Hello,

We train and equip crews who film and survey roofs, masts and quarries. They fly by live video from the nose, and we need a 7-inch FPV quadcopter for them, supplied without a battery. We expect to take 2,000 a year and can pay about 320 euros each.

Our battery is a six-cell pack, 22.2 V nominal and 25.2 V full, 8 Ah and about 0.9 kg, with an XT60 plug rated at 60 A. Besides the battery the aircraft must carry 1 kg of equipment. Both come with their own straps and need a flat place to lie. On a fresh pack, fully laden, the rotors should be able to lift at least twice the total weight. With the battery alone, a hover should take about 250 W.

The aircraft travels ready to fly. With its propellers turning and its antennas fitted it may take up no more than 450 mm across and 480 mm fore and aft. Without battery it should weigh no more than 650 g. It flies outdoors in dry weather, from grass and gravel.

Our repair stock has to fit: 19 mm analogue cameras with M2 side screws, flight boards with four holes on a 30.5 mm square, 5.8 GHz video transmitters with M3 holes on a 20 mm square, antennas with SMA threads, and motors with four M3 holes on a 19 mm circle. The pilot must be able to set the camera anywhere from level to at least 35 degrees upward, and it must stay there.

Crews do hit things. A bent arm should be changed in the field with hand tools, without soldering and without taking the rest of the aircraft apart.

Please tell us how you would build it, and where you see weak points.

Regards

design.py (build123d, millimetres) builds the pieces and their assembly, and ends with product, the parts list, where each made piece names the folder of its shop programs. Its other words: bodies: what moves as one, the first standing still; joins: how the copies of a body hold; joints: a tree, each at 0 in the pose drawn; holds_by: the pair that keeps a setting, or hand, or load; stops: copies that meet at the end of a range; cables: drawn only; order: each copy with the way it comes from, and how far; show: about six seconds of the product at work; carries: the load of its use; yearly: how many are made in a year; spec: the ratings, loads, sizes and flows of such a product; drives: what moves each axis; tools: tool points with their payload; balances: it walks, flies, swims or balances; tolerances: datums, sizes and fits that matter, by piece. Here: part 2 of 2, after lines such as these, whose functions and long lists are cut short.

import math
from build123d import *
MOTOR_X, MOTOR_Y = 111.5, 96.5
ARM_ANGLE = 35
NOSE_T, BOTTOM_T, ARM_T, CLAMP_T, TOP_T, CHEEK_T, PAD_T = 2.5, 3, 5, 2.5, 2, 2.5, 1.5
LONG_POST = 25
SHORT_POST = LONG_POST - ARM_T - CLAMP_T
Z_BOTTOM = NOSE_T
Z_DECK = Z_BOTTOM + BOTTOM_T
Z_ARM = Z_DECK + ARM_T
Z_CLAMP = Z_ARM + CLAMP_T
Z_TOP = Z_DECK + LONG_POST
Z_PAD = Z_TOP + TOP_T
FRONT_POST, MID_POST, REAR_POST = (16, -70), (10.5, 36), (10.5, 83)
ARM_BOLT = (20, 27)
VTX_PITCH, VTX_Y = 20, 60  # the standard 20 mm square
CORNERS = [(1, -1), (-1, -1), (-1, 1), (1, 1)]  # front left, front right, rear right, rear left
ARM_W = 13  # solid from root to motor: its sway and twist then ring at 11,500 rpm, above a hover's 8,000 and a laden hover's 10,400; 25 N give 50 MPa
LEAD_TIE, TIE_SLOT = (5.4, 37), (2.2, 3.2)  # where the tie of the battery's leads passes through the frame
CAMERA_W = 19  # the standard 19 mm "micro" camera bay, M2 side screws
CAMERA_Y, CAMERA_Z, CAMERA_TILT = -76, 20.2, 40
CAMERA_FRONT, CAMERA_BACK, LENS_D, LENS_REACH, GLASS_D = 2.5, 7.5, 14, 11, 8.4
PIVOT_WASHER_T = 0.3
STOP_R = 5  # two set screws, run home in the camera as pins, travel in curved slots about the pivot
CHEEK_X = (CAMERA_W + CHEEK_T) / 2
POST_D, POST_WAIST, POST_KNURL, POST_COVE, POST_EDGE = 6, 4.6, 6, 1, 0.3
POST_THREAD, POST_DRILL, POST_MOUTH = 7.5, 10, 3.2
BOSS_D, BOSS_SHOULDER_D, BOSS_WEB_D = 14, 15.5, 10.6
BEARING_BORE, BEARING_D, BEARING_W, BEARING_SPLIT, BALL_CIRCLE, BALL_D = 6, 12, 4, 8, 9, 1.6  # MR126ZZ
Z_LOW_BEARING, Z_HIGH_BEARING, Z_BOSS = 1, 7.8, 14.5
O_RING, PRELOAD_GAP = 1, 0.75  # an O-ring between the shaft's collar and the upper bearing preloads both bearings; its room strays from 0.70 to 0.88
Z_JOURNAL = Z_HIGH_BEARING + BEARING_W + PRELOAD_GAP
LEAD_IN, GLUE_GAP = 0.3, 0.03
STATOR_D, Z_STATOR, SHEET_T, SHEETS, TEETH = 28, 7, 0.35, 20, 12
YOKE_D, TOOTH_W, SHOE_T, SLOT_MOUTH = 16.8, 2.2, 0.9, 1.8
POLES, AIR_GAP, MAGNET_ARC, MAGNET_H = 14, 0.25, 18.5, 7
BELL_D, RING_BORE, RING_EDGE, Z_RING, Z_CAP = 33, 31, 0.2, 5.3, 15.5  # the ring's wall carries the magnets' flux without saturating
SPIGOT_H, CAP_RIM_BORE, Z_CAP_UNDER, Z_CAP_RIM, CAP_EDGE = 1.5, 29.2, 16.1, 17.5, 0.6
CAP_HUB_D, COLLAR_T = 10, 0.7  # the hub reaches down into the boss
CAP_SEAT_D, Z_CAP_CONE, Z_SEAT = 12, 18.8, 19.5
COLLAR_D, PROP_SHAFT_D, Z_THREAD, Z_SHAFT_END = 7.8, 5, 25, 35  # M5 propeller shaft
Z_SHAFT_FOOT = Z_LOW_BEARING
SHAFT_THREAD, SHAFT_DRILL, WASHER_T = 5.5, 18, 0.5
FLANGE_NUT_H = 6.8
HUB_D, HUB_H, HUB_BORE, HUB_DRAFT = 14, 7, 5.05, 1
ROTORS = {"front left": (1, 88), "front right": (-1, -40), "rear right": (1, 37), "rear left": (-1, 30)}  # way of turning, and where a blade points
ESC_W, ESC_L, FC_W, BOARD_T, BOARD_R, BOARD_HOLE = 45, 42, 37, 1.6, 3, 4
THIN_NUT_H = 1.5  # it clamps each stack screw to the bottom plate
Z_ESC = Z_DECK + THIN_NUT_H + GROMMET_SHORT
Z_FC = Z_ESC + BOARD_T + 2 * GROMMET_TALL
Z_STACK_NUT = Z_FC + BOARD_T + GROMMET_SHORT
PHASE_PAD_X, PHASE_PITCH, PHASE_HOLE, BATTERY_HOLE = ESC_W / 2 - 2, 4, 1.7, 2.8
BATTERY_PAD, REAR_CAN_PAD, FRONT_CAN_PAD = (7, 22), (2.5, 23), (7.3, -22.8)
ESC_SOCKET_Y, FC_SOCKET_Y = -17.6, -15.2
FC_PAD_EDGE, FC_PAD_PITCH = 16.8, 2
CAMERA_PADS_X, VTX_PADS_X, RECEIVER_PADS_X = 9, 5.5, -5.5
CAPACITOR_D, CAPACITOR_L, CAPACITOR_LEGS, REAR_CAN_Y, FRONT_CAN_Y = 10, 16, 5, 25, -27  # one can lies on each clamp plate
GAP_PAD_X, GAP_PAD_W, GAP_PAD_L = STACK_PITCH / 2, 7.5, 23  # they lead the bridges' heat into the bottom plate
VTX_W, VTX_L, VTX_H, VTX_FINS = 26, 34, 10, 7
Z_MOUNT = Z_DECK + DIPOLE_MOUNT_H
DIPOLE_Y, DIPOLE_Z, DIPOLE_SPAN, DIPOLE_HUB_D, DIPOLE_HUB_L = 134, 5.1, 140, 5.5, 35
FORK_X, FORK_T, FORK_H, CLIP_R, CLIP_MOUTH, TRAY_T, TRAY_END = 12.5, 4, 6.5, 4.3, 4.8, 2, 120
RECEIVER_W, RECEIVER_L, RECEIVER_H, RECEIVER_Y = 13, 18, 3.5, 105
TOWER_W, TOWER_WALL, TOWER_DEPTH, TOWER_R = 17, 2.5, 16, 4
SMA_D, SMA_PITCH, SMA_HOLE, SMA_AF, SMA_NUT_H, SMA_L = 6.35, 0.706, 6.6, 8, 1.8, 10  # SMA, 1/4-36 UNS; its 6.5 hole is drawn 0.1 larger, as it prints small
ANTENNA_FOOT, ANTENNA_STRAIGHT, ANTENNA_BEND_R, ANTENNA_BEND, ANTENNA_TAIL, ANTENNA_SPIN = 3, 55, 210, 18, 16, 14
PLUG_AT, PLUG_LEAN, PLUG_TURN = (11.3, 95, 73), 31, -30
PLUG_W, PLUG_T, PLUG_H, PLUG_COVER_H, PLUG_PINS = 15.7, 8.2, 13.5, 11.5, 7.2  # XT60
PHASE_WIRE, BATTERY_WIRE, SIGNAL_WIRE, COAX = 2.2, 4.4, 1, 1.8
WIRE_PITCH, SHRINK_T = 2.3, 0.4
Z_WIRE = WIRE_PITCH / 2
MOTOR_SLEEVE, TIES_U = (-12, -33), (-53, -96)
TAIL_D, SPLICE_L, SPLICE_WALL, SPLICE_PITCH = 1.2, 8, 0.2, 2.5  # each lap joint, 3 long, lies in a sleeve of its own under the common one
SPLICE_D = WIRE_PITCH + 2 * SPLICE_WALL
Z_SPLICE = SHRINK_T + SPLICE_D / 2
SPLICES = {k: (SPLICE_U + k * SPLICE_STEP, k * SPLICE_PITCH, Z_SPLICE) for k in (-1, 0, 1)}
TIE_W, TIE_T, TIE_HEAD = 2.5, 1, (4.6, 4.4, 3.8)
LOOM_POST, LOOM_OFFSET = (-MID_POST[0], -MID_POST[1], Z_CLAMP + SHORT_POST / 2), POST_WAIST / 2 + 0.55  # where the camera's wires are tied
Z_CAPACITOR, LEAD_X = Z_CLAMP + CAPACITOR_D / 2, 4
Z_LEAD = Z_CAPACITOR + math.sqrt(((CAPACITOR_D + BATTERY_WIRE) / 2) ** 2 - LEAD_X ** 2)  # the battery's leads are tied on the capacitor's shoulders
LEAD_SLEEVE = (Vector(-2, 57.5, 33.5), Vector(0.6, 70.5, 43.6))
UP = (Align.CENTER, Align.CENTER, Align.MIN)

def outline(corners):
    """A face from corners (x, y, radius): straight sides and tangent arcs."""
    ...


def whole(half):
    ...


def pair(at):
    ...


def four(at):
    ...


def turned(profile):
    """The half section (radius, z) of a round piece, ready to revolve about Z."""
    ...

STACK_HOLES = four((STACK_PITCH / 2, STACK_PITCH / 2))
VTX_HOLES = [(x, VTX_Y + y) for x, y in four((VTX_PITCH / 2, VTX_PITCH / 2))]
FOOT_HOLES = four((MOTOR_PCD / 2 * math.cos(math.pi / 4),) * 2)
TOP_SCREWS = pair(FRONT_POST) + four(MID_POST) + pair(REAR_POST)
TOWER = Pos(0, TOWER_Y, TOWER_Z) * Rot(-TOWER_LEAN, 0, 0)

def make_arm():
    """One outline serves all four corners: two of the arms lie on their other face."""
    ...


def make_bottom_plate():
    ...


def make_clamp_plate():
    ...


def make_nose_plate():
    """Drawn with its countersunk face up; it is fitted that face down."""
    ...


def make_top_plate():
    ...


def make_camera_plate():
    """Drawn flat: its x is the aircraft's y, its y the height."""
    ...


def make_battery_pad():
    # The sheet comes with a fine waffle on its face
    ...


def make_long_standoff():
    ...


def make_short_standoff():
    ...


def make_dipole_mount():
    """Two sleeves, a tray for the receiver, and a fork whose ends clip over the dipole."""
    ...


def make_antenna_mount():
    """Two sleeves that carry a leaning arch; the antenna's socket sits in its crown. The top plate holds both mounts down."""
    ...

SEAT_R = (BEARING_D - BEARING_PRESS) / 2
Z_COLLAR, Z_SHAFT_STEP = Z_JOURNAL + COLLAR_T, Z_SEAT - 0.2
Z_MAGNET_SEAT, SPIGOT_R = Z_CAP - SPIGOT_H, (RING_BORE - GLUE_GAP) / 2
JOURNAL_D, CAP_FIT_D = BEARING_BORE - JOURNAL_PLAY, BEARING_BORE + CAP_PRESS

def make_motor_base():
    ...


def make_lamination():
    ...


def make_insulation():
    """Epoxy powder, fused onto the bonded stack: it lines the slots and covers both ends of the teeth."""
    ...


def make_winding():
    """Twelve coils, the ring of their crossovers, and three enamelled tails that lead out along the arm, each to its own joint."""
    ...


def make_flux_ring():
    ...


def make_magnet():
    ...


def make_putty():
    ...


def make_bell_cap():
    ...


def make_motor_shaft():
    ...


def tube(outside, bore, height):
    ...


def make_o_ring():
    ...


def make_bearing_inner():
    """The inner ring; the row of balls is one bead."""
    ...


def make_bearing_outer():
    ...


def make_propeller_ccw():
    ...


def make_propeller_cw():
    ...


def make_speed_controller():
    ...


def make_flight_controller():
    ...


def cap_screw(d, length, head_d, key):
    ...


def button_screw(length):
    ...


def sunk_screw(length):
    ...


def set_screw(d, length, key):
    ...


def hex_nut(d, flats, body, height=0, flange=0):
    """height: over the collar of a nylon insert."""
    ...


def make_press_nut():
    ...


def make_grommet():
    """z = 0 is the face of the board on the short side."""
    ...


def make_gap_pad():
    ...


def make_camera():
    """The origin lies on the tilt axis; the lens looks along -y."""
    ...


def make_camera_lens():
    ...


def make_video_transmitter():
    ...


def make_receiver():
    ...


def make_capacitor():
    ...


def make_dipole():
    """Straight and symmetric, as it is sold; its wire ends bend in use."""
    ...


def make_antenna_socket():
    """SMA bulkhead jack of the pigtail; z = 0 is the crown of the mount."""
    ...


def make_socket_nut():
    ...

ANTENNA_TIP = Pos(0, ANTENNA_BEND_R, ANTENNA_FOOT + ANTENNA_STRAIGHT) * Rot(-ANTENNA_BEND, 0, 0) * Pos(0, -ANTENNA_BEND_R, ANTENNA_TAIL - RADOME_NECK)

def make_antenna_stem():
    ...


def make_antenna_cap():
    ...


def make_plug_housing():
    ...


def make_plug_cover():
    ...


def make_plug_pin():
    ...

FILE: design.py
def make_splice_sleeve():
    """Shrunk over a joint, from the lead's jacket to the tail's enamel; z = 0 is the middle of the joint."""
    bore = [(WIRE_PITCH / 2, -SPLICE_L / 2), (WIRE_PITCH / 2, 1), (TAIL_D / 2, 2.5), (TAIL_D / 2, SPLICE_L / 2)]
    with BuildPart() as sleeve:
        revolve(turned([*bore, *[(r + SPLICE_WALL, z) for r, z in bore[::-1]]]), Axis.Z)
    return sleeve.part


def make_motor_sleeve():
    with BuildPart() as sleeve:
        with BuildSketch(Plane.YZ.offset(MOTOR_SLEEVE[1])):
            with Locations((0, Z_SPLICE)):
                SlotCenterToCenter(2 * SPLICE_PITCH, SPLICE_D + 2 * SHRINK_T)
                SlotCenterToCenter(2 * SPLICE_PITCH, SPLICE_D, mode=Mode.SUBTRACT)
        extrude(amount=MOTOR_SLEEVE[0] - MOTOR_SLEEVE[1])
    return sleeve.part


def make_cable_tie():
    """Drawn tight round an arm and its three wires; z = 0 is the top of the arm."""
    w, top = ARM_W / 2, Z_WIRE + WIRE_PITCH / 2
    inside = [(w, -ARM_T, 0), (w, 0, 0), (1.4 * WIRE_PITCH, top, 1)]
    outside = [(w + TIE_T, -ARM_T - TIE_T, TIE_T), (w + TIE_T, 0.5, TIE_T), (1.4 * WIRE_PITCH + 0.4, top + TIE_T, 2)]
    with BuildPart() as tie:
        with BuildSketch(Plane.YZ):
            add(outline(whole(outside)))
            add(outline(whole(inside)), mode=Mode.SUBTRACT)
        extrude(amount=TIE_W / 2, both=True)
        with BuildSketch(Plane.YZ):
            with Locations((3.8, top + 1.6)):
                RectangleRounded(4.6, 3.8, 0.7)
        extrude(amount=2.2, both=True)
        with Locations((0, 4.2, top + 3.6)):
            Box(TIE_W, TIE_T, 2, rotation=(-15, 0, 0))  # the clipped tail
    return tie.part


def make_loom_tie():
    """Drawn tight round a standoff's waist and the camera's three wires."""
    with BuildSketch() as bundle:
        Circle(POST_WAIST / 2)
        Polygon((0.9, -2.1), (LOOM_OFFSET, -1.7), (LOOM_OFFSET + 0.6, -1.2), (LOOM_OFFSET + 0.6, 1.2), (LOOM_OFFSET, 1.7), (0.9, 2.1), align=None)
    with BuildPart() as tie:
        with BuildSketch():
            offset(bundle.sketch, TIE_T)
            add(bundle.sketch, mode=Mode.SUBTRACT)
        extrude(amount=TIE_W / 2, both=True)
        with Locations((0, POST_D / 2 + 0.1, 0)):
            Box(TIE_HEAD[0], TIE_HEAD[2], TIE_HEAD[1], align=(Align.CENTER, Align.MIN, Align.CENTER))
    return tie.part


def make_lead_tie():
    """Drawn tight round the battery's leads, the capacitor and the frame under them, so that a pull on the plug doesn't reach the solder."""
    w, wide, top = LEAD_TIE[0] - TIE_SLOT[0] / 2, LEAD_X + BATTERY_WIRE / 2 + 0.3, Z_LEAD + BATTERY_WIRE / 2
    inside = [(w, Z_BOTTOM, 0), (w, Z_CLAMP, 0), (wide, top, BATTERY_WIRE / 2)]
    outside = [(w + TIE_T, Z_BOTTOM - TIE_T, TIE_T), (w + TIE_T, Z_CLAMP, 0), (wide + TIE_T, top + TIE_T, BATTERY_WIRE / 2 + TIE_T)]
    with BuildPart() as tie:
        with BuildSketch(Plane.XZ):
            add(outline(whole(outside)))
            add(outline(whole(inside)), mode=Mode.SUBTRACT)
        extrude(amount=TIE_W / 2, both=True)
        with Locations((0, 0, top)):
            Box(*TIE_HEAD, align=UP)
    return tie.part


# ---------------------------------------------------------------- places
OVER = Rot(180, 0, 0)
MOTORS = [Pos(sx * MOTOR_X, sy * MOTOR_Y, Z_ARM) * Rot(0, 0, 90 * (1 - sx) + sx * sy * ARM_ANGLE) for sx, sy in CORNERS]
ARMS = [motor * Pos(0, 0, -ARM_T / 2) * Rot(90 * (1 - sx * sy), 0, 0) for motor, (sx, sy) in zip(MOTORS, CORNERS)]
BELLS = [Pos(sx * MOTOR_X, sy * MOTOR_Y, Z_ARM) * Rot(0, 0, angle) for (sx, sy), (_, angle) in zip(CORNERS, ROTORS.values())]
TIES = [motor * Pos(u, 0, 0) * Rot(0, 0, 90 * (1 - sx)) for motor, (sx, _) in zip(MOTORS, CORNERS) for u in TIES_U]
CAMERA = Pos(0, CAMERA_Y, CAMERA_Z)
PIVOTS = [CAMERA * Rot(0, way * 90, 0) * Pos(0, 0, CAMERA_W / 2 + CHEEK_T) for way in (1, -1)]
ANTENNA = TOWER * Rot(0, 0, -ANTENNA_SPIN)
PLUG = Pos(PLUG_AT) * Rot(-PLUG_LEAN, 0, 0) * Rot(0, 0, PLUG_TURN)

if __name__ == "__main__":
    arm, clamp_plate, camera_plate, long_standoff, short_standoff = make_arm(), make_clamp_plate(), make_camera_plate(), make_long_standoff(), make_short_standoff()
    base, lamination, winding, inner, outer = make_motor_base(), make_lamination(), make_winding(), make_bearing_inner(), make_bearing_outer()
    shaft, cap, ring, magnet, ccw, cw = make_motor_shaft(), make_bell_cap(), make_flux_ring(), make_magnet(), make_propeller_ccw(), make_propeller_cw()
    grommet, press_nut, sleeve, tie, pin = make_grommet(), make_press_nut(), make_motor_sleeve(), make_cable_tie(), make_plug_pin()
    motor_screw, camera_screw, top_screw, nose_screw = cap_screw(3, 8, 5.5, 2.5), cap_screw(2, 6, 3.8, 1.5), sunk_screw(8), sunk_screw(12)
    stop_screw = set_screw(2, 5, 0.9)
    button = {length: button_screw(length) for length in (5, 8, 14, 16, 25)}
    prop_nut, stack_nut, thin_nut = hex_nut(5, 8, 4.8, FLANGE_NUT_H, 11.8), hex_nut(3, 5.5, 2.4, 4), hex_nut(3, 5.5, THIN_NUT_H)
    insulation, putty, o_ring, gap_pad, capacitor, splice_sleeve = make_insulation(), make_putty(), make_o_ring(), make_gap_pad(), make_capacitor(), make_splice_sleeve()
    shaft_washer, camera_washer = tube(7, 3.2, WASHER_T), tube(5, 2.2, PIVOT_WASHER_T)
    lead_sleeve = tube(BATTERY_WIRE + 0.7, BATTERY_WIRE + 0.1, (LEAD_SLEEVE[1] - LEAD_SLEEVE[0]).length)
    assembly = Compound(children=[
        Pos(0, 0, Z_BOTTOM) * make_bottom_plate(),  # Bottom plate-1
        *[place * arm for place in ARMS],  # Arm
        *[Pos(0, 0, Z_ARM) * Rot(0, 0, turn) * clamp_plate for turn in (180, 0)],  # Clamp plate
        Pos(0, 0, NOSE_T) * Rot(0, 180, 0) * make_nose_plate(),  # Nose plate-1
        Pos(0, 0, Z_TOP) * make_top_plate(),  # Top plate-1
        Pos(0, 0, Z_PAD) * make_battery_pad(),  # Battery pad-1
        *[Plane.YZ.offset(way * CHEEK_X - CHEEK_T / 2).location * camera_plate for way in (1, -1)],  # Camera plate
        *[Pos(x, y, Z_DECK) * long_standoff for x, y in pair(FRONT_POST) + pair(REAR_POST)],  # Long standoff
        *[Pos(x, y, Z_CLAMP) * short_standoff for x, y in four(MID_POST)],  # Short standoff
        *[Pos(x, y, Z_CLAMP) * press_nut for x, y in four(ARM_BOLT)],  # Press nut
        *[Pos(x, y, Z_BOTTOM) * OVER * button[14] for x, y in four(ARM_BOLT)],  # Arm screw, thread lock
        *[Pos(x, y, Z_BOTTOM) * OVER * button[16] for x, y in four(MID_POST)],  # Root screw, thread lock
        *[Pos(x, y, 0) * OVER * nose_screw for x, y in pair(FRONT_POST)],  # Nose screw, thread lock
        *[Pos(x, y, Z_BOTTOM) * OVER * button[8] for x, y in pair(REAR_POST) + VTX_HOLES],  # Deck screw, thread lock
        *[Pos(x, y, Z_PAD) * top_screw for x, y in TOP_SCREWS],  # Top screw, thread lock
        *[motor * base for motor in MOTORS],  # Motor base
        *[motor * Pos(0, 0, Z_STATOR + k * SHEET_T) * lamination for motor in MOTORS for k in range(SHEETS)],  # Stator lamination
        *[motor * insulation for motor in MOTORS],  # Stator insulation
        *[motor * winding for motor in MOTORS],  # Stator winding
        *[motor * Pos(0, 0, z) * outer for motor in MOTORS for z in (Z_LOW_BEARING, Z_HIGH_BEARING)],  # Bearing outer ring
        *[motor * Pos(0, 0, z) * inner for motor in MOTORS for z in (Z_LOW_BEARING, Z_HIGH_BEARING)],  # Bearing inner ring
        *[bell * shaft for bell in BELLS],  # Motor shaft
        *[bell * cap for bell in BELLS],  # Bell cap
        *[bell * ring for bell in BELLS],  # Rotor flux ring
        *[bell * Rot(0, 0, k * 360 / POLES) * magnet for bell in BELLS for k in range(0, POLES, 2)],  # Rotor magnet, north in
        *[bell * Rot(0, 0, k * 360 / POLES) * magnet for bell in BELLS for k in range(1, POLES, 2)],  # Rotor magnet, south in
        *[bell * putty for bell in BELLS],  # Balancing putty
        *[bell * Pos(0, 0, Z_JOURNAL - PRELOAD_GAP / 2) * o_ring for bell in BELLS],  # Preload ring
        *[bell * Pos(0, 0, Z_SHAFT_FOOT - WASHER_T) * shaft_washer for bell in BELLS],  # Shaft washer
        *[bell * Pos(0, 0, Z_SHAFT_FOOT - WASHER_T) * OVER * button[5] for bell in BELLS],  # Shaft screw, thread lock
        *[motor * Pos(x, y, -ARM_T) * OVER * motor_screw for motor in MOTORS for x, y in FOOT_HOLES],  # Motor screw, thread lock
        *[bell * Pos(0, 0, Z_SEAT) * ccw for bell in BELLS[0::2]],  # Propeller CCW
        *[bell * Pos(0, 0, Z_SEAT) * cw for bell in BELLS[1::2]],  # Propeller CW
        *[bell * Pos(0, 0, Z_SEAT + HUB_H) * prop_nut for bell in BELLS],  # Propeller nut
        *[motor * Pos(at) * Rot(0, 90, 0) * splice_sleeve for motor in MOTORS for at in SPLICES.values()],  # Splice sleeve
        *[motor * sleeve for motor in MOTORS],  # Motor lead sleeve
        *[place * tie for place in TIES],  # Cable tie
        Pos(LOOM_POST) * make_loom_tie(),  # Camera cable tie-1
        Pos(0, LEAD_TIE[1], 0) * make_lead_tie(),  # Lead tie-1
        *[Pos(x, y, Z_DECK) * gap_pad for x, y in pair((GAP_PAD_X, 0))],  # Gap pad
        Pos(0, 0, Z_ESC) * make_speed_controller(),  # Speed controller-1
        Pos(0, 0, Z_FC) * make_flight_controller(),  # Flight controller-1
        *[Pos(x, y, 0) * place * grommet for place in (Pos(0, 0, Z_ESC), Pos(0, 0, Z_FC + BOARD_T) * OVER) for x, y in STACK_HOLES],  # Grommet
        *[Pos(x, y, Z_BOTTOM) * OVER * button[25] for x, y in STACK_HOLES],  # Stack screw, thread lock
        *[Pos(x, y, Z_DECK) * thin_nut for x, y in STACK_HOLES],  # Stack foot nut
        *[Pos(x, y, Z_STACK_NUT) * stack_nut for x, y in STACK_HOLES],  # Stack nut
        *[Pos(0, y, Z_CAPACITOR) * Rot(turn, 0, 0) * capacitor for y, turn in ((REAR_CAN_Y, -90), (FRONT_CAN_Y, 90))],  # Capacitor
        CAMERA * make_camera(),  # Camera-1
        CAMERA * make_camera_lens(),  # Camera lens-1
        *[pivot * camera_washer for pivot in PIVOTS],  # Camera washer
        *[pivot * Pos(0, 0, PIVOT_WASHER_T) * camera_screw for pivot in PIVOTS],  # Camera screw
        *[pivot * Pos(0, STOP_R, -0.5) * stop_screw for pivot in PIVOTS],  # Tilt stop screw
        Pos(0, VTX_Y, Z_DECK) * make_video_transmitter(),  # Video transmitter-1
        make_dipole_mount(),  # Dipole mount-1
        make_antenna_mount(),  # Antenna mount-1
        Pos(0, RECEIVER_Y, Z_MOUNT) * make_receiver(),  # Receiver-1
        Pos(0, DIPOLE_Y, DIPOLE_Z) * make_dipole(),  # Dipole-1
        TOWER * make_antenna_socket(),  # Antenna socket-1
        TOWER * make_socket_nut(),  # Socket nut-1
        ANTENNA * make_antenna_stem(),  # Antenna stem-1
        ANTENNA * ANTENNA_TIP * make_antenna_cap(),  # Antenna cap-1
        PLUG * make_plug_housing(),  # Battery plug-1
        PLUG * make_plug_cover(),  # Plug cover-1
        *[PLUG * Pos(x, y, 0) * pin for x, y in pair((PLUG_PINS / 2, 0))],  # Plug pin
        Plane(LEAD_SLEEVE[0], z_dir=LEAD_SLEEVE[1] - LEAD_SLEEVE[0]).location * lead_sleeve,  # Lead sleeve-1
    ])


# ---------------------------------------------------------------- wiring
def way(place, at, heading, body="frame"):
    """A cable's point and heading, given in the coordinates of place."""
    start = (place * Pos(*at)).position
    return [body, [round(v, 2) for v in start], [round(v, 3) for v in ((place * Pos(Vector(*at) + Vector(*heading))).position - start).normalized()]]


def wire(d, colour, *points):
    return {"d": d, "finish": f"{colour} rubber", "through": [p if isinstance(p[0], str) else way(Location(), *p) for p in points]}


def phase_wire(motor, sx, sy, k):
    """k: -1 for the wire nearest the middle of the aircraft, to 1 for the furthest."""
    # The beads of solder on the pads are left off
    side, pad_y = sx * sy * k, (k + 1.5) * PHASE_PITCH
    along = [way(motor, at, (-1, 0, 0)) for at in (SPLICES[side], (MOTOR_SLEEVE[1], *SPLICES[side][1:]), *[(u, side * WIRE_PITCH, Z_WIRE) for u in TIES_U])]
    arch = [((24.6 - k * WIRE_PITCH, 23 + k, 19.3), (-0.2, -1, 0)), ((PHASE_PAD_X, pad_y, Z_ESC + BOARD_T + PHASE_WIRE / 2), (-0.45 + 0.25 * k, -0.6, -0.8))]
    return wire(PHASE_WIRE, "black", *along, *[((sx * p[0], sy * p[1], p[2]), (sx * h[0], sy * h[1], h[2])) for p, h in arch])


def battery_lead(sx, colour, *above):
    inside = [((sx * BATTERY_PAD[0], BATTERY_PAD[1], Z_ESC + BOARD_T), (sx * 0.1, 0.1, 1)), ((sx * 6.8, 26.5, 20.4), (-sx * 0.22, 0.72, 0.66)),
              ((sx * LEAD_X, LEAD_TIE[1], Z_LEAD), (-sx * 0.15, 1, 0.12))]
    return wire(BATTERY_WIRE, colour, *inside, *above, way(PLUG, (sx * PLUG_PINS / 2, 0, 0), (0, 0, 1)), way(PLUG, (sx * PLUG_PINS / 2, 0, 6), (0, 0, 1)))


def capacitor_legs(sx, colour):
    """One sleeved leg of each can; the front can's legs pass on either side of the stack's lead."""
    x, board_top = sx * CAPACITOR_LEGS / 2, Z_ESC + BOARD_T
    rear = [((x, REAR_CAN_Y, Z_CAPACITOR), (0, -1, 0)), ((x, REAR_CAN_Y - 2.6, Z_CAPACITOR - 2.6), (0, 0, -1)), ((sx * REAR_CAN_PAD[0], REAR_CAN_PAD[1], board_top), (0, 0.1, -1))]
    front = [((x, FRONT_CAN_Y, Z_CAPACITOR), (0, 1, 0)), ((sx * 5, FRONT_CAN_Y + 3, Z_CAPACITOR - 1), (sx, 0.4, -0.8)), ((sx * FRONT_CAN_PAD[0], FRONT_CAN_PAD[1], board_top), (0, 0, -1))]
    return [wire(0.8, colour, *points) for points in (rear, front)]


def loom(colours):
    """Each wire's colour, and its place in the row."""
    return [(colour, k - (len(colours) - 1) / 2) for k, colour in enumerate(colours)]


Z_FC_PAD = Z_FC + BOARD_T + SIGNAL_WIRE / 2
SLEEVED = tuple(LEAD_SLEEVE[1] - LEAD_SLEEVE[0])

# Rails: the pack (6S, 22.2 V, 25.2 V full) comes by the XT60 and two 12 AWG leads to the speed controller. A hover takes 11 A, and 15 to 30 A with the full load.
#   The plug bears 60 A. Unchecked, a pack of 15 to 45 milliohms would drive 220 to 160 A at full stick, so a comparator on the speed controller cuts all four bridges
#     within 0.2 ms whenever the pack's current passes 60 A: that is 25 A a motor, 15,700 rpm and 56 N of thrust, 2.3 times the laden weight.
#     The flight controller reads the same current and takes back the common throttle from 55 A, so that steering is kept; one motor alone may then rise to 45 A.
#     It allows more than 30 A for only 10 s in any minute, so that the two polymer capacitors keep to their rated ripple.
#   Speed controller: pack voltage to four bridges, 80 A lasting and 180 A for 5 s; 10 V, 0.6 A for the gate drivers; 3.3 V, 0.1 A for their microcontrollers.
#     Sixteen ceramics take the switching edges, and two polymer capacitors of 5.5 A the ripple of four 24 kHz PWMs that run a quarter period apart:
#     each carries 1 A in a hover, 3 to 5 A with the full load, 5.5 A at 20 A a motor, and 7.4 A in a burst at the limit.
#   Flight controller: pack voltage by the eight-wire lead; 12 V, 1.5 A for the transmitter; 5 V, 0.6 A for camera, receiver and overlay; 3.3 V, 0.3 A for processor, gyro and barometer.
# Each motor: one bridge, three 18 AWG wires, 20 A lasting and 45 A peak; no brake or encoder, the bridge senses the open phase.
# Camera: 5 V, ground, video. Transmitter: 12 V, ground, video, settings; coax to the antenna socket. Receiver: 5 V, ground, two serial wires; coax to the dipole.
# Stop: the handset's switch or loss of the link disarms all bridges; pulling the plug isolates the aircraft. As on its kind, there is no fuse or switch.
# Commutation, stabilising and disarming are the work of firmware, which is loaded at the boards' pads and USB socket and is not part of this design.
# The speed controller and the transmitter are cooled by the bottom plate and the propellers' wash.
CABLES = [
    *[phase_wire(motor, sx, sy, k) for motor, (sx, sy) in zip(MOTORS, CORNERS) for k in (-1, 0, 1)],
    battery_lead(-1, "#e0452a", (tuple(LEAD_SLEEVE[0]), SLEEVED), (tuple(LEAD_SLEEVE[1]), SLEEVED), ((5, 88, 56), (0.2, 0.7, 0.65))),
    battery_lead(1, "black", ((2.8, 59, 32.5), (0.05, 1, 0.6)), ((7.8, 81, 48), (0.3, 0.8, 0.8))),
    *[leg for sx, colour in ((-1, "red"), (1, "black")) for leg in capacitor_legs(sx, colour)],
    *[wire(0.8, colour, ((k, ESC_SOCKET_Y - 2.6, Z_ESC + BOARD_T + 1.5), (0, -1, 0)), ((k, -24.2, 15.6), (0, 0, 1)), ((k, -21, 18.2), (0, 1, -0.25)),
           ((k, FC_SOCKET_Y - 2.6, Z_FC - 1.5), (0, 1, -0.4)))
      for colour, k in loom(["red", "black", *["white"] * 6])],
    *[wire(SIGNAL_WIRE, colour, way(CAMERA, (k * 1.5, CAMERA_BACK + 1.5, 4), (0, 1, 0), "camera"), ((k * 1.5 - 3, -52, 18), (-0.3, 1, -0.5)),
           ((k * 0.8 - 5, -42, 14.6 - k * 0.8), (-0.1, 1, 0)), *[((LOOM_POST[0] + LOOM_OFFSET, LOOM_POST[1] + k * 1.05, LOOM_POST[2] + up), (0, 0, 1)) for up in (-TIE_W / 2, TIE_W / 2)],
           ((-2.5, -33.5 + k * 1.1, 27.8 + k * 0.9), (1, 0.6, 0)), ((CAMERA_PADS_X - 1 + k * 1.5, -24, 23.5 + k * 0.9), (0.3, 1, -0.6)),
           ((CAMERA_PADS_X + k * FC_PAD_PITCH, -FC_PAD_EDGE, Z_FC_PAD), (0, 1, -0.3))) for colour, k in loom(["red", "black", "yellow"])],
    *[wire(SIGNAL_WIRE, colour, ((VTX_PADS_X + k * FC_PAD_PITCH, FC_PAD_EDGE, Z_FC_PAD), (0.2, 0.5, 1)), ((13 + k * 0.8, 25, 26 - k * 0.8), (0.6, 1, 0)),
           ((15 + k * 0.3, 37, 24 - k * 1.1), (0, 1, -0.1)), ((VTX_PADS_X + k * 1.3, VTX_Y + 3 - VTX_L / 2, Z_DECK + VTX_H + 3), (-0.4, 0, -1)))
      for colour, k in loom(["red", "black", "yellow", "white"])],
    *[wire(SIGNAL_WIRE, colour, ((RECEIVER_PADS_X - k * FC_PAD_PITCH, FC_PAD_EDGE, Z_FC_PAD), (-0.2, 0.5, 1)), ((-13 - k * 0.8, 25, 26 - k * 0.8), (-0.6, 1, 0)),
           ((-15 - k * 0.3, 37, 24 - k * 1.1), (0, 1, -0.1)), ((-8, 60, 19.5 - k * 1.1), (0.4, 1, -0.1)), ((-3.5, 80, 17.3 - k * 1.1), (0, 1, -0.2)),
           ((-3 + k * 1.3, RECEIVER_Y - RECEIVER_L / 2, Z_MOUNT + RECEIVER_H / 2), (0, 1, 0))) for colour, k in loom(["red", "black", "white", "green"])],
    wire(COAX, "black", ((0, VTX_Y + VTX_L / 2 + 3, Z_DECK + VTX_H - 2.2), (0, 1, 0)), ((1, 98, 17), (0, 1, 0.15)), way(TOWER, (0, 0, -10.5), (0, 0, 1))),
    wire(1.1, "black", ((0, RECEIVER_Y + RECEIVER_L / 2, Z_MOUNT + RECEIVER_H / 2), (0, 1, 0)), ((0, TRAY_END + 1, Z_MOUNT + 0.8), (0, 1, -0.5)), ((0, DIPOLE_Y - DIPOLE_HUB_D / 2, DIPOLE_Z), (0, 1, 0))),
]


# ---------------------------------------------------------------- the product
def copies(name, count, group=0):
    """The names of count copies; group 1 gives the next count, and so on."""
    return [f"{name}-{group * count + k + 1}" for k in range(count)]


def put(names, side=None, travel=30, **more):
    return {"put": [names] if isinstance(names, str) else names, **({"from": list(side), "travel": travel} if side else {}), **more}


def thread(male, d, pitch, start, end):
    return {"male": male, "d": d, "pitch": pitch, "from": list(start), "to": list(end)}


def made(folder, material, finish, **more):
    return {"folder": folder, "material": material, "finish": finish, **more}


def bought(name, finish, material, grams, **more):
    return {"bought": name, "finish": finish, "material": material, "grams": grams, **more}


ABOVE, BELOW = (0, 0, 1), (0, 0, -1)
TOWER_AXIS = Plane(TOWER).z_dir
PROPELLERS = ["Propeller CCW-1", "Propeller CW-1", "Propeller CCW-2", "Propeller CW-2"]
HARD_PLATE, PLATE = "aluminium 7075-T6", "aluminium 6061-T6"
LAMINATE = "phenolic laminate"  # the nose's plates carry no flight loads, and are routed from black laminate
NYLON = "PA12"
MATT_BLACK, BLACK_LAMINATE, TAN, BLACK_STEEL, ANODISED, GUNMETAL = "#202022 anodised", "#202022 plastic", "#dba463 plastic", "blackened steel", "#151517 anodised", "#5c5e63 anodised"


def magnets(m):
    """Seven of one polarity go into every second seat, then seven of the other between them; a pole tester checks each bell before its glue sets."""
    return [magnet for pole in ("north", "south") for magnet in copies(f"Rotor magnet, {pole} in", POLES // 2, m)]


def rotor_copies(m):
    return [*[f"{name}-{m + 1}" for name in ("Motor shaft", "Bell cap", "Rotor flux ring", "Shaft washer", "Shaft screw, thread lock", "Propeller nut", "Balancing putty", "Preload ring")],
            PROPELLERS[m], *magnets(m), *copies("Bearing inner ring", 2, m)]


def motor_joins(m):
    n, sheets = m + 1, copies("Stator lamination", SHEETS, m)
    return [*[[sheet, f"Motor base-{n}", "glue"] for sheet in sheets],
            *[[lower, upper, "glue"] for lower, upper in zip(sheets, sheets[1:])],  # the strip's bonding varnish, baked on the mandrel
            *[[f"Stator insulation-{n}", sheet, "glue"] for sheet in (sheets[0], sheets[-1])], [f"Stator winding-{n}", f"Stator insulation-{n}", "tie"],
            *[[ring, f"Motor base-{n}", "press"] for ring in copies("Bearing outer ring", 2, m)],  # with retaining compound, which holds when the base is hot
            [f"Motor shaft-{n}", f"Bell cap-{n}", "press"], [f"Rotor flux ring-{n}", f"Bell cap-{n}", "glue"], [f"Balancing putty-{n}", f"Rotor flux ring-{n}", "glue"],
            *[[magnet, f"Rotor flux ring-{n}", "glue"] for magnet in magnets(m)],
            *[[sleeve, f"Stator winding-{n}", "press"] for sleeve in copies("Splice sleeve", 3, m)],  # shrunk tight on the tails
            *[[tie, f"Arm-{n}", "tie"] for tie in copies("Cable tie", 2, m)]]

def motor_steps(m):
    n = m + 1
    low, high = zip(copies("Bearing outer ring", 2, m), copies("Bearing inner ring", 2, m))
    return [
        {"group": f"stator {n}", "steps": [*[put(sheet, ABOVE if k else None, 5) for k, sheet in enumerate(copies("Stator lamination", SHEETS, m))],
                                           put(f"Stator insulation-{n}", in_place="poured"), put(f"Stator winding-{n}", in_place="wound"),
                                           *[put(sleeve, in_place="threaded") for sleeve in (*copies("Splice sleeve", 3, m), f"Motor lead sleeve-{n}")]]},
        {"group": f"bell {n}", "steps": [put(f"Bell cap-{n}"), put(f"Motor shaft-{n}", BELOW), put(f"Rotor flux ring-{n}", BELOW),
                                         *[put(magnet, BELOW) for magnet in magnets(m)], put(f"Balancing putty-{n}", in_place="poured"), put(f"Preload ring-{n}", BELOW)]},
        {"group": f"motor {n}", "steps": [put(f"Motor base-{n}"), put(list(low), BELOW), put(list(high), ABOVE), put(f"@stator {n}", ABOVE), put(f"@bell {n}", ABOVE),
                                          put(f"Shaft washer-{n}", BELOW), put(f"Shaft screw, thread lock-{n}", BELOW)]},
        put(f"@motor {n}", ABOVE), put(copies("Motor screw, thread lock", 4, m), BELOW)]


def spin(turns):
    return {f"{name} rotor": hand * 360 * turns for name, (hand, _) in ROTORS.items()}


product = {
    "name": "7-inch FPV quadcopter",
    "yearly": 2000,
    "pieces": {
        "Arm": made("arm", HARD_PLATE, MATT_BLACK),
        "Bottom plate": made("bottom_plate", HARD_PLATE, MATT_BLACK),
        "Clamp plate": made("clamp_plate", PLATE, MATT_BLACK),
        "Nose plate": made("nose_plate", LAMINATE, BLACK_LAMINATE),
        "Top plate": made("top_plate", HARD_PLATE, MATT_BLACK),
        "Camera plate": made("camera_plate", LAMINATE, BLACK_LAMINATE),
        "Battery pad": made("battery_pad", "rubber", "#3a3a3c rubber"),
        "Long standoff": made("long_standoff", "aluminium 6061-T6", GUNMETAL,
                              threads=[thread(False, 3, 0.5, (0, 0, 0), (0, 0, POST_THREAD)), thread(False, 3, 0.5, (0, 0, LONG_POST), (0, 0, LONG_POST - POST_THREAD))]),
        "Short standoff": made("short_standoff", "aluminium 6061-T6", GUNMETAL,
                               threads=[thread(False, 3, 0.5, (0, 0, 0), (0, 0, POST_THREAD)), thread(False, 3, 0.5, (0, 0, SHORT_POST), (0, 0, SHORT_POST - POST_THREAD))]),
        "Dipole mount": made("dipole_mount", NYLON, TAN),
        "Antenna mount": made("antenna_mount", NYLON, TAN),
        "Motor base": made("motor_base", "aluminium 7075-T6", ANODISED),
        "Stator lamination": made("stator_lamination", "electrical steel M270-35A", "steel"),
        "Motor shaft": made("motor_shaft", "stainless steel 420", "stainless steel"),
        "Bell cap": made("bell_cap", "aluminium 7075-T6", ANODISED),
        "Rotor flux ring": made("flux_ring", "mild steel S235", "#101012 paint"),
        "Propeller CCW": made("propeller_ccw", "PC", "#0e0e10 plastic"),
        "Propeller CW": made("propeller_cw", "PC", "#0e0e10 plastic"),
        "Speed controller": made("speed_controller", "FR4", "black plastic"),
        "Flight controller": made("flight_controller", "FR4", "black plastic"),
        "Stator winding": bought("enamelled copper wire 0.65 mm, 12 coils of 10 turns in delta for a 2807 brushless motor, 1300 rpm/V", "copper", "copper", 11),
        "Stator insulation": bought("epoxy resin insulating powder, class F, fused 0.15 thick", "#2f8a4c plastic", "resin", 0.4),
        "Balancing putty": bought("epoxy resin balancing putty", "#2b62c9 plastic", "resin", 0.01),
        "Preload ring": {"bought": "ORING 6x1", "material": "silicone"},
        "Rotor magnet, north in": bought("arc magnet N52H 7 x 4.8 x 1.2, magnetised through its thickness, north on the hollow face, with a paint dot", "nickel", "neodymium", 0.31),
        "Rotor magnet, south in": bought("arc magnet N52H 7 x 4.8 x 1.2, magnetised through its thickness, south on the hollow face", "nickel", "neodymium", 0.31),
        "Bearing outer ring": bought("ball bearing MR126ZZ 6x12x4, class P5", "steel", "bearing steel 100Cr6", 1.1),
        "Bearing inner ring": bought("ball bearing MR126ZZ 6x12x4, class P5", "steel", "bearing steel 100Cr6", 0.6),
        "Shaft washer": {"bought": "ISO7089 M3", "finish": "brass"},
        "Shaft screw, thread lock": {"bought": "ISO7380 M3x5"},
        "Motor screw, thread lock": {"bought": "ISO4762 M3x8", "finish": BLACK_STEEL},
        "Arm screw, thread lock": {"bought": "ISO7380 M3x14", "finish": BLACK_STEEL},
        "Root screw, thread lock": {"bought": "ISO7380 M3x16", "finish": BLACK_STEEL},
        "Deck screw, thread lock": {"bought": "ISO7380 M3x8", "finish": BLACK_STEEL},
        "Stack screw, thread lock": {"bought": "ISO7380 M3x25", "finish": BLACK_STEEL},
        "Nose screw, thread lock": {"bought": "ISO10642 M3x12", "finish": BLACK_STEEL},
        "Top screw, thread lock": {"bought": "ISO10642 M3x8", "finish": BLACK_STEEL},
        "Camera screw": {"bought": "ISO4762 M2x6", "finish": BLACK_STEEL},
        "Tilt stop screw": {"bought": "ISO4026 M2x5", "finish": BLACK_STEEL},
        "Camera washer": {"bought": "ISO7089 M2", "finish": BLACK_STEEL},
        "Press nut": {"bought": "CLINCH M3"},
        "Stack foot nut": {"bought": "ISO4035 M3", "finish": BLACK_STEEL},
        "Stack nut": {"bought": "ISO10511 M3", "finish": BLACK_STEEL},
        "Propeller nut": bought("DIN 6926 M5 flange lock nut with nylon insert", "zinc steel", "steel", 1.7, threads=[thread(False, 5, 0.8, (0, 0, 0), (0, 0, FLANGE_NUT_H))]),
        "Grommet": bought("silicone stack grommet M3 for a 4 mm hole", "#d8c414 rubber", "silicone", 0.2),
        "Cable tie": bought("cable tie 2.5 x 100", "black plastic", "PA6", 0.2, flexible=True),
        "Camera cable tie": bought("cable tie 2.5 x 60", "black plastic", "PA6", 0.1, flexible=True),
        "Lead tie": bought("cable tie 2.5 x 100", "black plastic", "PA6", 0.2, flexible=True),
        "Gap pad": bought("soft thermal gap pad 3 W/mK, 23 x 7.5 x 3", "#8d97a3 rubber", "silicone", 1.4),
        "Splice sleeve": bought("heat-shrink sleeve 3 mm, 3:1, 135 C, 8 long", "black rubber", "rubber", 0.02),
        "Motor lead sleeve": bought("heat-shrink sleeve 6 mm", "black rubber", "rubber", 0.2),
        "Lead sleeve": bought("heat-shrink sleeve 6 mm, short", "black rubber", "rubber", 0.1),
        "Capacitor": bought("solid polymer capacitor 470 uF 50 V, 10 x 16, 10 milliohms, 5.5 A ripple", "#23232b plastic", "aluminium", 2),
        "Camera": bought("analogue FPV camera 19 mm with brass M2 inserts, 1200 TVL, 5 V 0.6 W", "#141416 plastic", "ABS", 7,
                         threads=[thread(False, 2, 0.4, (way * CAMERA_W / 2, y, 0), (way * (CAMERA_W / 2 - deep), y, 0)) for way in (1, -1) for y, deep in ((0, 4.5), (STOP_R, 3))]),
        "Camera lens": bought("analogue FPV camera 19 mm with brass M2 inserts, 1200 TVL, 5 V 0.6 W", "#0b0c12 plastic", "glass", 0.5),
        "Video transmitter": bought("5.8 GHz video transmitter 2.5 W in a finned case, 7 to 26 V", ANODISED, "aluminium", 20,
                                    threads=[thread(False, 3, 0.5, (x, y - VTX_Y, 0), (x, y - VTX_Y, 6)) for x, y in VTX_HOLES]),
        "Receiver": bought("radio control receiver in a sleeve, 5 V 0.5 W", "black plastic", "FR4", 1.8),
        "Dipole": bought("T dipole antenna with coaxial lead", "black plastic", "TPE", 3.5),
        "Antenna socket": bought("SMA bulkhead jack on a coaxial pigtail", "#2a2622 paint", "brass", 2.5, threads=[thread(True, SMA_D, SMA_PITCH, (0, 0, -TOWER_WALL), (0, 0, SMA_L - TOWER_WALL))]),
        "Socket nut": bought("SMA panel nut 1/4-36", "gold", "brass", 0.4, threads=[thread(False, SMA_D, SMA_PITCH, (0, 0, 0), (0, 0, SMA_NUT_H))]),
        "Antenna stem": bought("5.8 GHz RHCP video antenna 150 mm, SMA", "black plastic", "copper", 8,
                               threads=[thread(False, SMA_D, SMA_PITCH, (0, 0, ANTENNA_FOOT), (0, 0, SMA_L - TOWER_WALL))]),
        "Antenna cap": bought("5.8 GHz RHCP video antenna 150 mm, SMA", "#a3121a plastic", "PC", 2.5),
        "Battery plug": bought("XT60H battery plug 60 A", "#f5c035 plastic", "PA6", 1.4),
        "Plug cover": bought("XT60H battery plug 60 A", "#55555a plastic", "PA6", 0.8),
        "Plug pin": bought("XT60H battery plug 60 A", "gold", "brass", 1.1),
    },
    "bodies": {"frame": ["Bottom plate-1"], **{f"{name} rotor": rotor_copies(m) for m, name in enumerate(ROTORS)},
               "camera": ["Camera-1", "Camera lens-1", *copies("Camera screw", 2), *copies("Camera washer", 2), *copies("Tilt stop screw", 2)]},
    "joins": [*[join for m in range(4) for join in motor_joins(m)],
              *[[nut, f"Clamp plate-{k // 2 + 1}", "press"] for k, nut in enumerate(copies("Press nut", 4))],
              ["Battery pad-1", "Top plate-1", "glue"], ["Dipole-1", "Dipole mount-1", "snap"], ["Camera cable tie-1", "Short standoff-2", "tie"],
              ["Receiver-1", "Dipole mount-1", "glue"],  # foam tape
              *[[mount, post, "press"] for mount in ("Dipole mount-1", "Antenna mount-1") for post in copies("Long standoff", 2, 1)],
              *[[pad, "Bottom plate-1", "glue"] for pad in copies("Gap pad", 2)],  # by their own tack
              ["Capacitor-1", "Clamp plate-2", "glue"], ["Capacitor-2", "Clamp plate-1", "glue"], ["Lead tie-1", "Bottom plate-1", "tie"]],  # the capacitors are bedded in silicone
    "joints": [*[{"name": f"{name} rotor", "type": "hinge", "on": "frame", "moves": f"{name} rotor", "at": [sx * MOTOR_X, sy * MOTOR_Y, Z_ARM + Z_STATOR], "axis": [0, 0, 1]}
                 for name, (sx, sy) in zip(ROTORS, CORNERS)],
               {"name": "camera tilt", "type": "hinge", "on": "frame", "moves": "camera", "at": [0, CAMERA_Y, CAMERA_Z], "axis": [-1, 0, 0], "range": [0, CAMERA_TILT],
                "holds_by": ["Camera-1", "Camera plate-1"]}],
    "stops": [{"joint": "camera tilt", "at": at, "between": ["Tilt stop screw-1", "Camera plate-1"]} for at in (0, CAMERA_TILT)],
    # 1300 rpm/V is 7.35 mN m an ampere: 20 A lasting, 45 A peak. The propeller lifts 22 N at 19,600 rpm for 0.29 N m, and takes the peak torque at about 21,000 rpm.
    # Within the pack's 60 A only one motor at a time can run so fast; each channel's firmware holds it to 21,500 rpm and, by its duty and speed, to 45 A.
    "drives": [{"joint": f"{name} rotor", "by": [f"Stator winding-{m + 1}", f"Rotor flux ring-{m + 1}"], "rated": 0.15, "peak": 0.33, "speed": 21500 * 6, "brake": False}
               for m, name in enumerate(ROTORS)],
    "tools": [{"on": "Battery pad-1", "at": [0, 0, Z_PAD + PAD_T], "payload_kg": 1.9}],
    "balances": True,  # it flies
    "carries": [{"on": ["Battery pad-1"], "newtons": 19}],
    "tolerances": {
        "Motor base": {"general": "ISO 2768-fH", "datums": [[SEAT_R - 0.3, 0, Z_HIGH_BEARING], [SEAT_R, 0, Z_HIGH_BEARING + 2]],
                       "features": [*[{"at": [SEAT_R, 0, z + 2], "size": "JS6", "position": 0.01, "ra": 0.8} for z in (Z_LOW_BEARING, Z_HIGH_BEARING)],
                                    {"at": [(BOSS_D - GLUE_GAP) / 2, 0, Z_STATOR + 2], "size": "h7", "position": 0.02},
                                    {"at": [SEAT_R - 0.3, 0, Z_LOW_BEARING + BEARING_W], "place": 0.03}]},
        "Stator lamination": {"general": "ISO 2768-fH", "datums": [[YOKE_D / 2, 0, 0], [BOSS_D / 2, 0, SHEET_T / 2]],
                              "features": [{"at": [BOSS_D / 2, 0, SHEET_T / 2], "size": [0, 0.06]}, {"at": [STATOR_D / 2, 0, SHEET_T / 2], "size": "h10", "position": 0.09}]},
        "Bell cap": {"general": "ISO 2768-fH", "datums": [[CAP_HUB_D / 2 - 1, 0, Z_COLLAR], [BEARING_BORE / 2, 0, Z_CAP]],
                     "features": [{"at": [BEARING_BORE / 2, 0, Z_CAP], "size": "H7"}, {"at": [SPIGOT_R, 0, Z_CAP - SPIGOT_H / 2], "size": "h7", "position": 0.02}]},
        "Rotor flux ring": {"general": "ISO 2768-fH", "datums": [[RING_BORE / 2 + 0.3, 0, Z_CAP], [RING_BORE / 2, 0, Z_MAGNET_SEAT]],
                            "features": [{"at": [RING_BORE / 2, 0, Z_MAGNET_SEAT], "size": "H7"}]},
        "Motor shaft": {"general": "ISO 2768-fH", "datums": [[COLLAR_D / 2 - 0.4, 0, Z_JOURNAL], [JOURNAL_D / 2, 0, Z_HIGH_BEARING]],
                        "features": [{"at": [JOURNAL_D / 2, 0, Z_HIGH_BEARING], "size": "js6", "ra": 0.4},
                                     {"at": [CAP_FIT_D / 2, 0, Z_CAP], "size": "js6", "position": 0.01, "ra": 0.4}, {"at": [JOURNAL_D / 2 - 0.8, 0, Z_SHAFT_FOOT], "place": 0.02}]}},
    "cables": CABLES,
    "order": [
        put("Bottom plate-1"), put(["Arm-1", "Arm-4"], ABOVE), put(["Arm-2", "Arm-3"], ABOVE),
        *[step for k in range(2) for step in ({"group": f"clamp {k + 1}", "steps": [put(f"Clamp plate-{k + 1}"), put(copies("Press nut", 2, k), ABOVE)]}, put(f"@clamp {k + 1}", ABOVE))],
        put(copies("Arm screw, thread lock", 4), BELOW), put(copies("Root screw, thread lock", 4), BELOW), put(copies("Short standoff", 4), ABOVE),
        put("Nose plate-1", BELOW), put(copies("Nose screw, thread lock", 2), BELOW), put(copies("Deck screw, thread lock", 2), BELOW), put(copies("Long standoff", 4), ABOVE),
        *[step for m in range(4) for step in motor_steps(m)],
        put("Video transmitter-1", ABOVE), put(copies("Deck screw, thread lock", 6)[2:], BELOW),
        {"group": "dipole", "steps": [put("Dipole mount-1"), put("Receiver-1", ABOVE), put("Dipole-1", BELOW)]}, put("@dipole", ABOVE),
        {"group": "tower", "steps": [put("Antenna mount-1"), put("Antenna socket-1", -TOWER_AXIS), put("Socket nut-1", TOWER_AXIS)]}, put("@tower", ABOVE),
        put(copies("Stack screw, thread lock", 4), BELOW), put(copies("Stack foot nut", 4), ABOVE), put(copies("Gap pad", 2), ABOVE),
        # On the bench, with the board preheated, the battery's leads and then both capacitors are soldered from below, trimmed to 1 mm and inspected.
        # The stack's lead is plugged in there too, and all come in with the board
        {"group": "speed controller", "steps": [put("Speed controller-1"), put(copies("Capacitor", 2), ABOVE), put(copies("Grommet", 4), ABOVE)]}, put("@speed controller", ABOVE),
        put("Lead sleeve-1", in_place="threaded"), put(["Battery plug-1", "Plug cover-1", *copies("Plug pin", 2)], ABOVE), put("Lead tie-1", in_place="tied"),
        {"group": "flight controller", "steps": [put("Flight controller-1"), put(copies("Grommet", 4, 1), BELOW)]}, put("@flight controller", ABOVE), put(copies("Stack nut", 4), ABOVE),
        {"group": "camera", "steps": [put(["Camera-1", "Camera lens-1"]), *[put(f"{name}-{k + 1}", (way, 0, 0), 15) for k, way in enumerate((1, -1))
                                                                             for name in ("Camera plate", "Camera washer", "Camera screw", "Tilt stop screw")]]}, put("@camera", ABOVE),
        # The plug is passed through the top plate's slot, and the plate slides down the leads
        put("Camera cable tie-1", in_place="tied"), put("Top plate-1", path=[[0, 0, 3], [0, 12, 14], [0, -60, 0], [0, 0, 30]]),
        put(copies("Top screw, thread lock", 8), ABOVE), put("Battery pad-1", ABOVE),
        put(copies("Cable tie", 8), in_place="tied"), put(["Antenna stem-1", "Antenna cap-1"], TOWER_AXIS),
        put(PROPELLERS, ABOVE), put(copies("Propeller nut", 4), ABOVE)],
    "show": [{"move": {"camera tilt": 30}, "seconds": 1}, {"move": spin(1), "seconds": 1.2}, {"move": spin(9), "seconds": 3, "steady": True},
             {"move": {**spin(10), "camera tilt": 0}, "seconds": 1.2}],
    "spec": {"grams": 610, "volts": 22.2, "watts": 250, "rpm": 21500, "use": "outdoor",
             "loads": [{"on": "Motor base-1", "newtons": 25, "way": [0, 0, 1]}]},
}
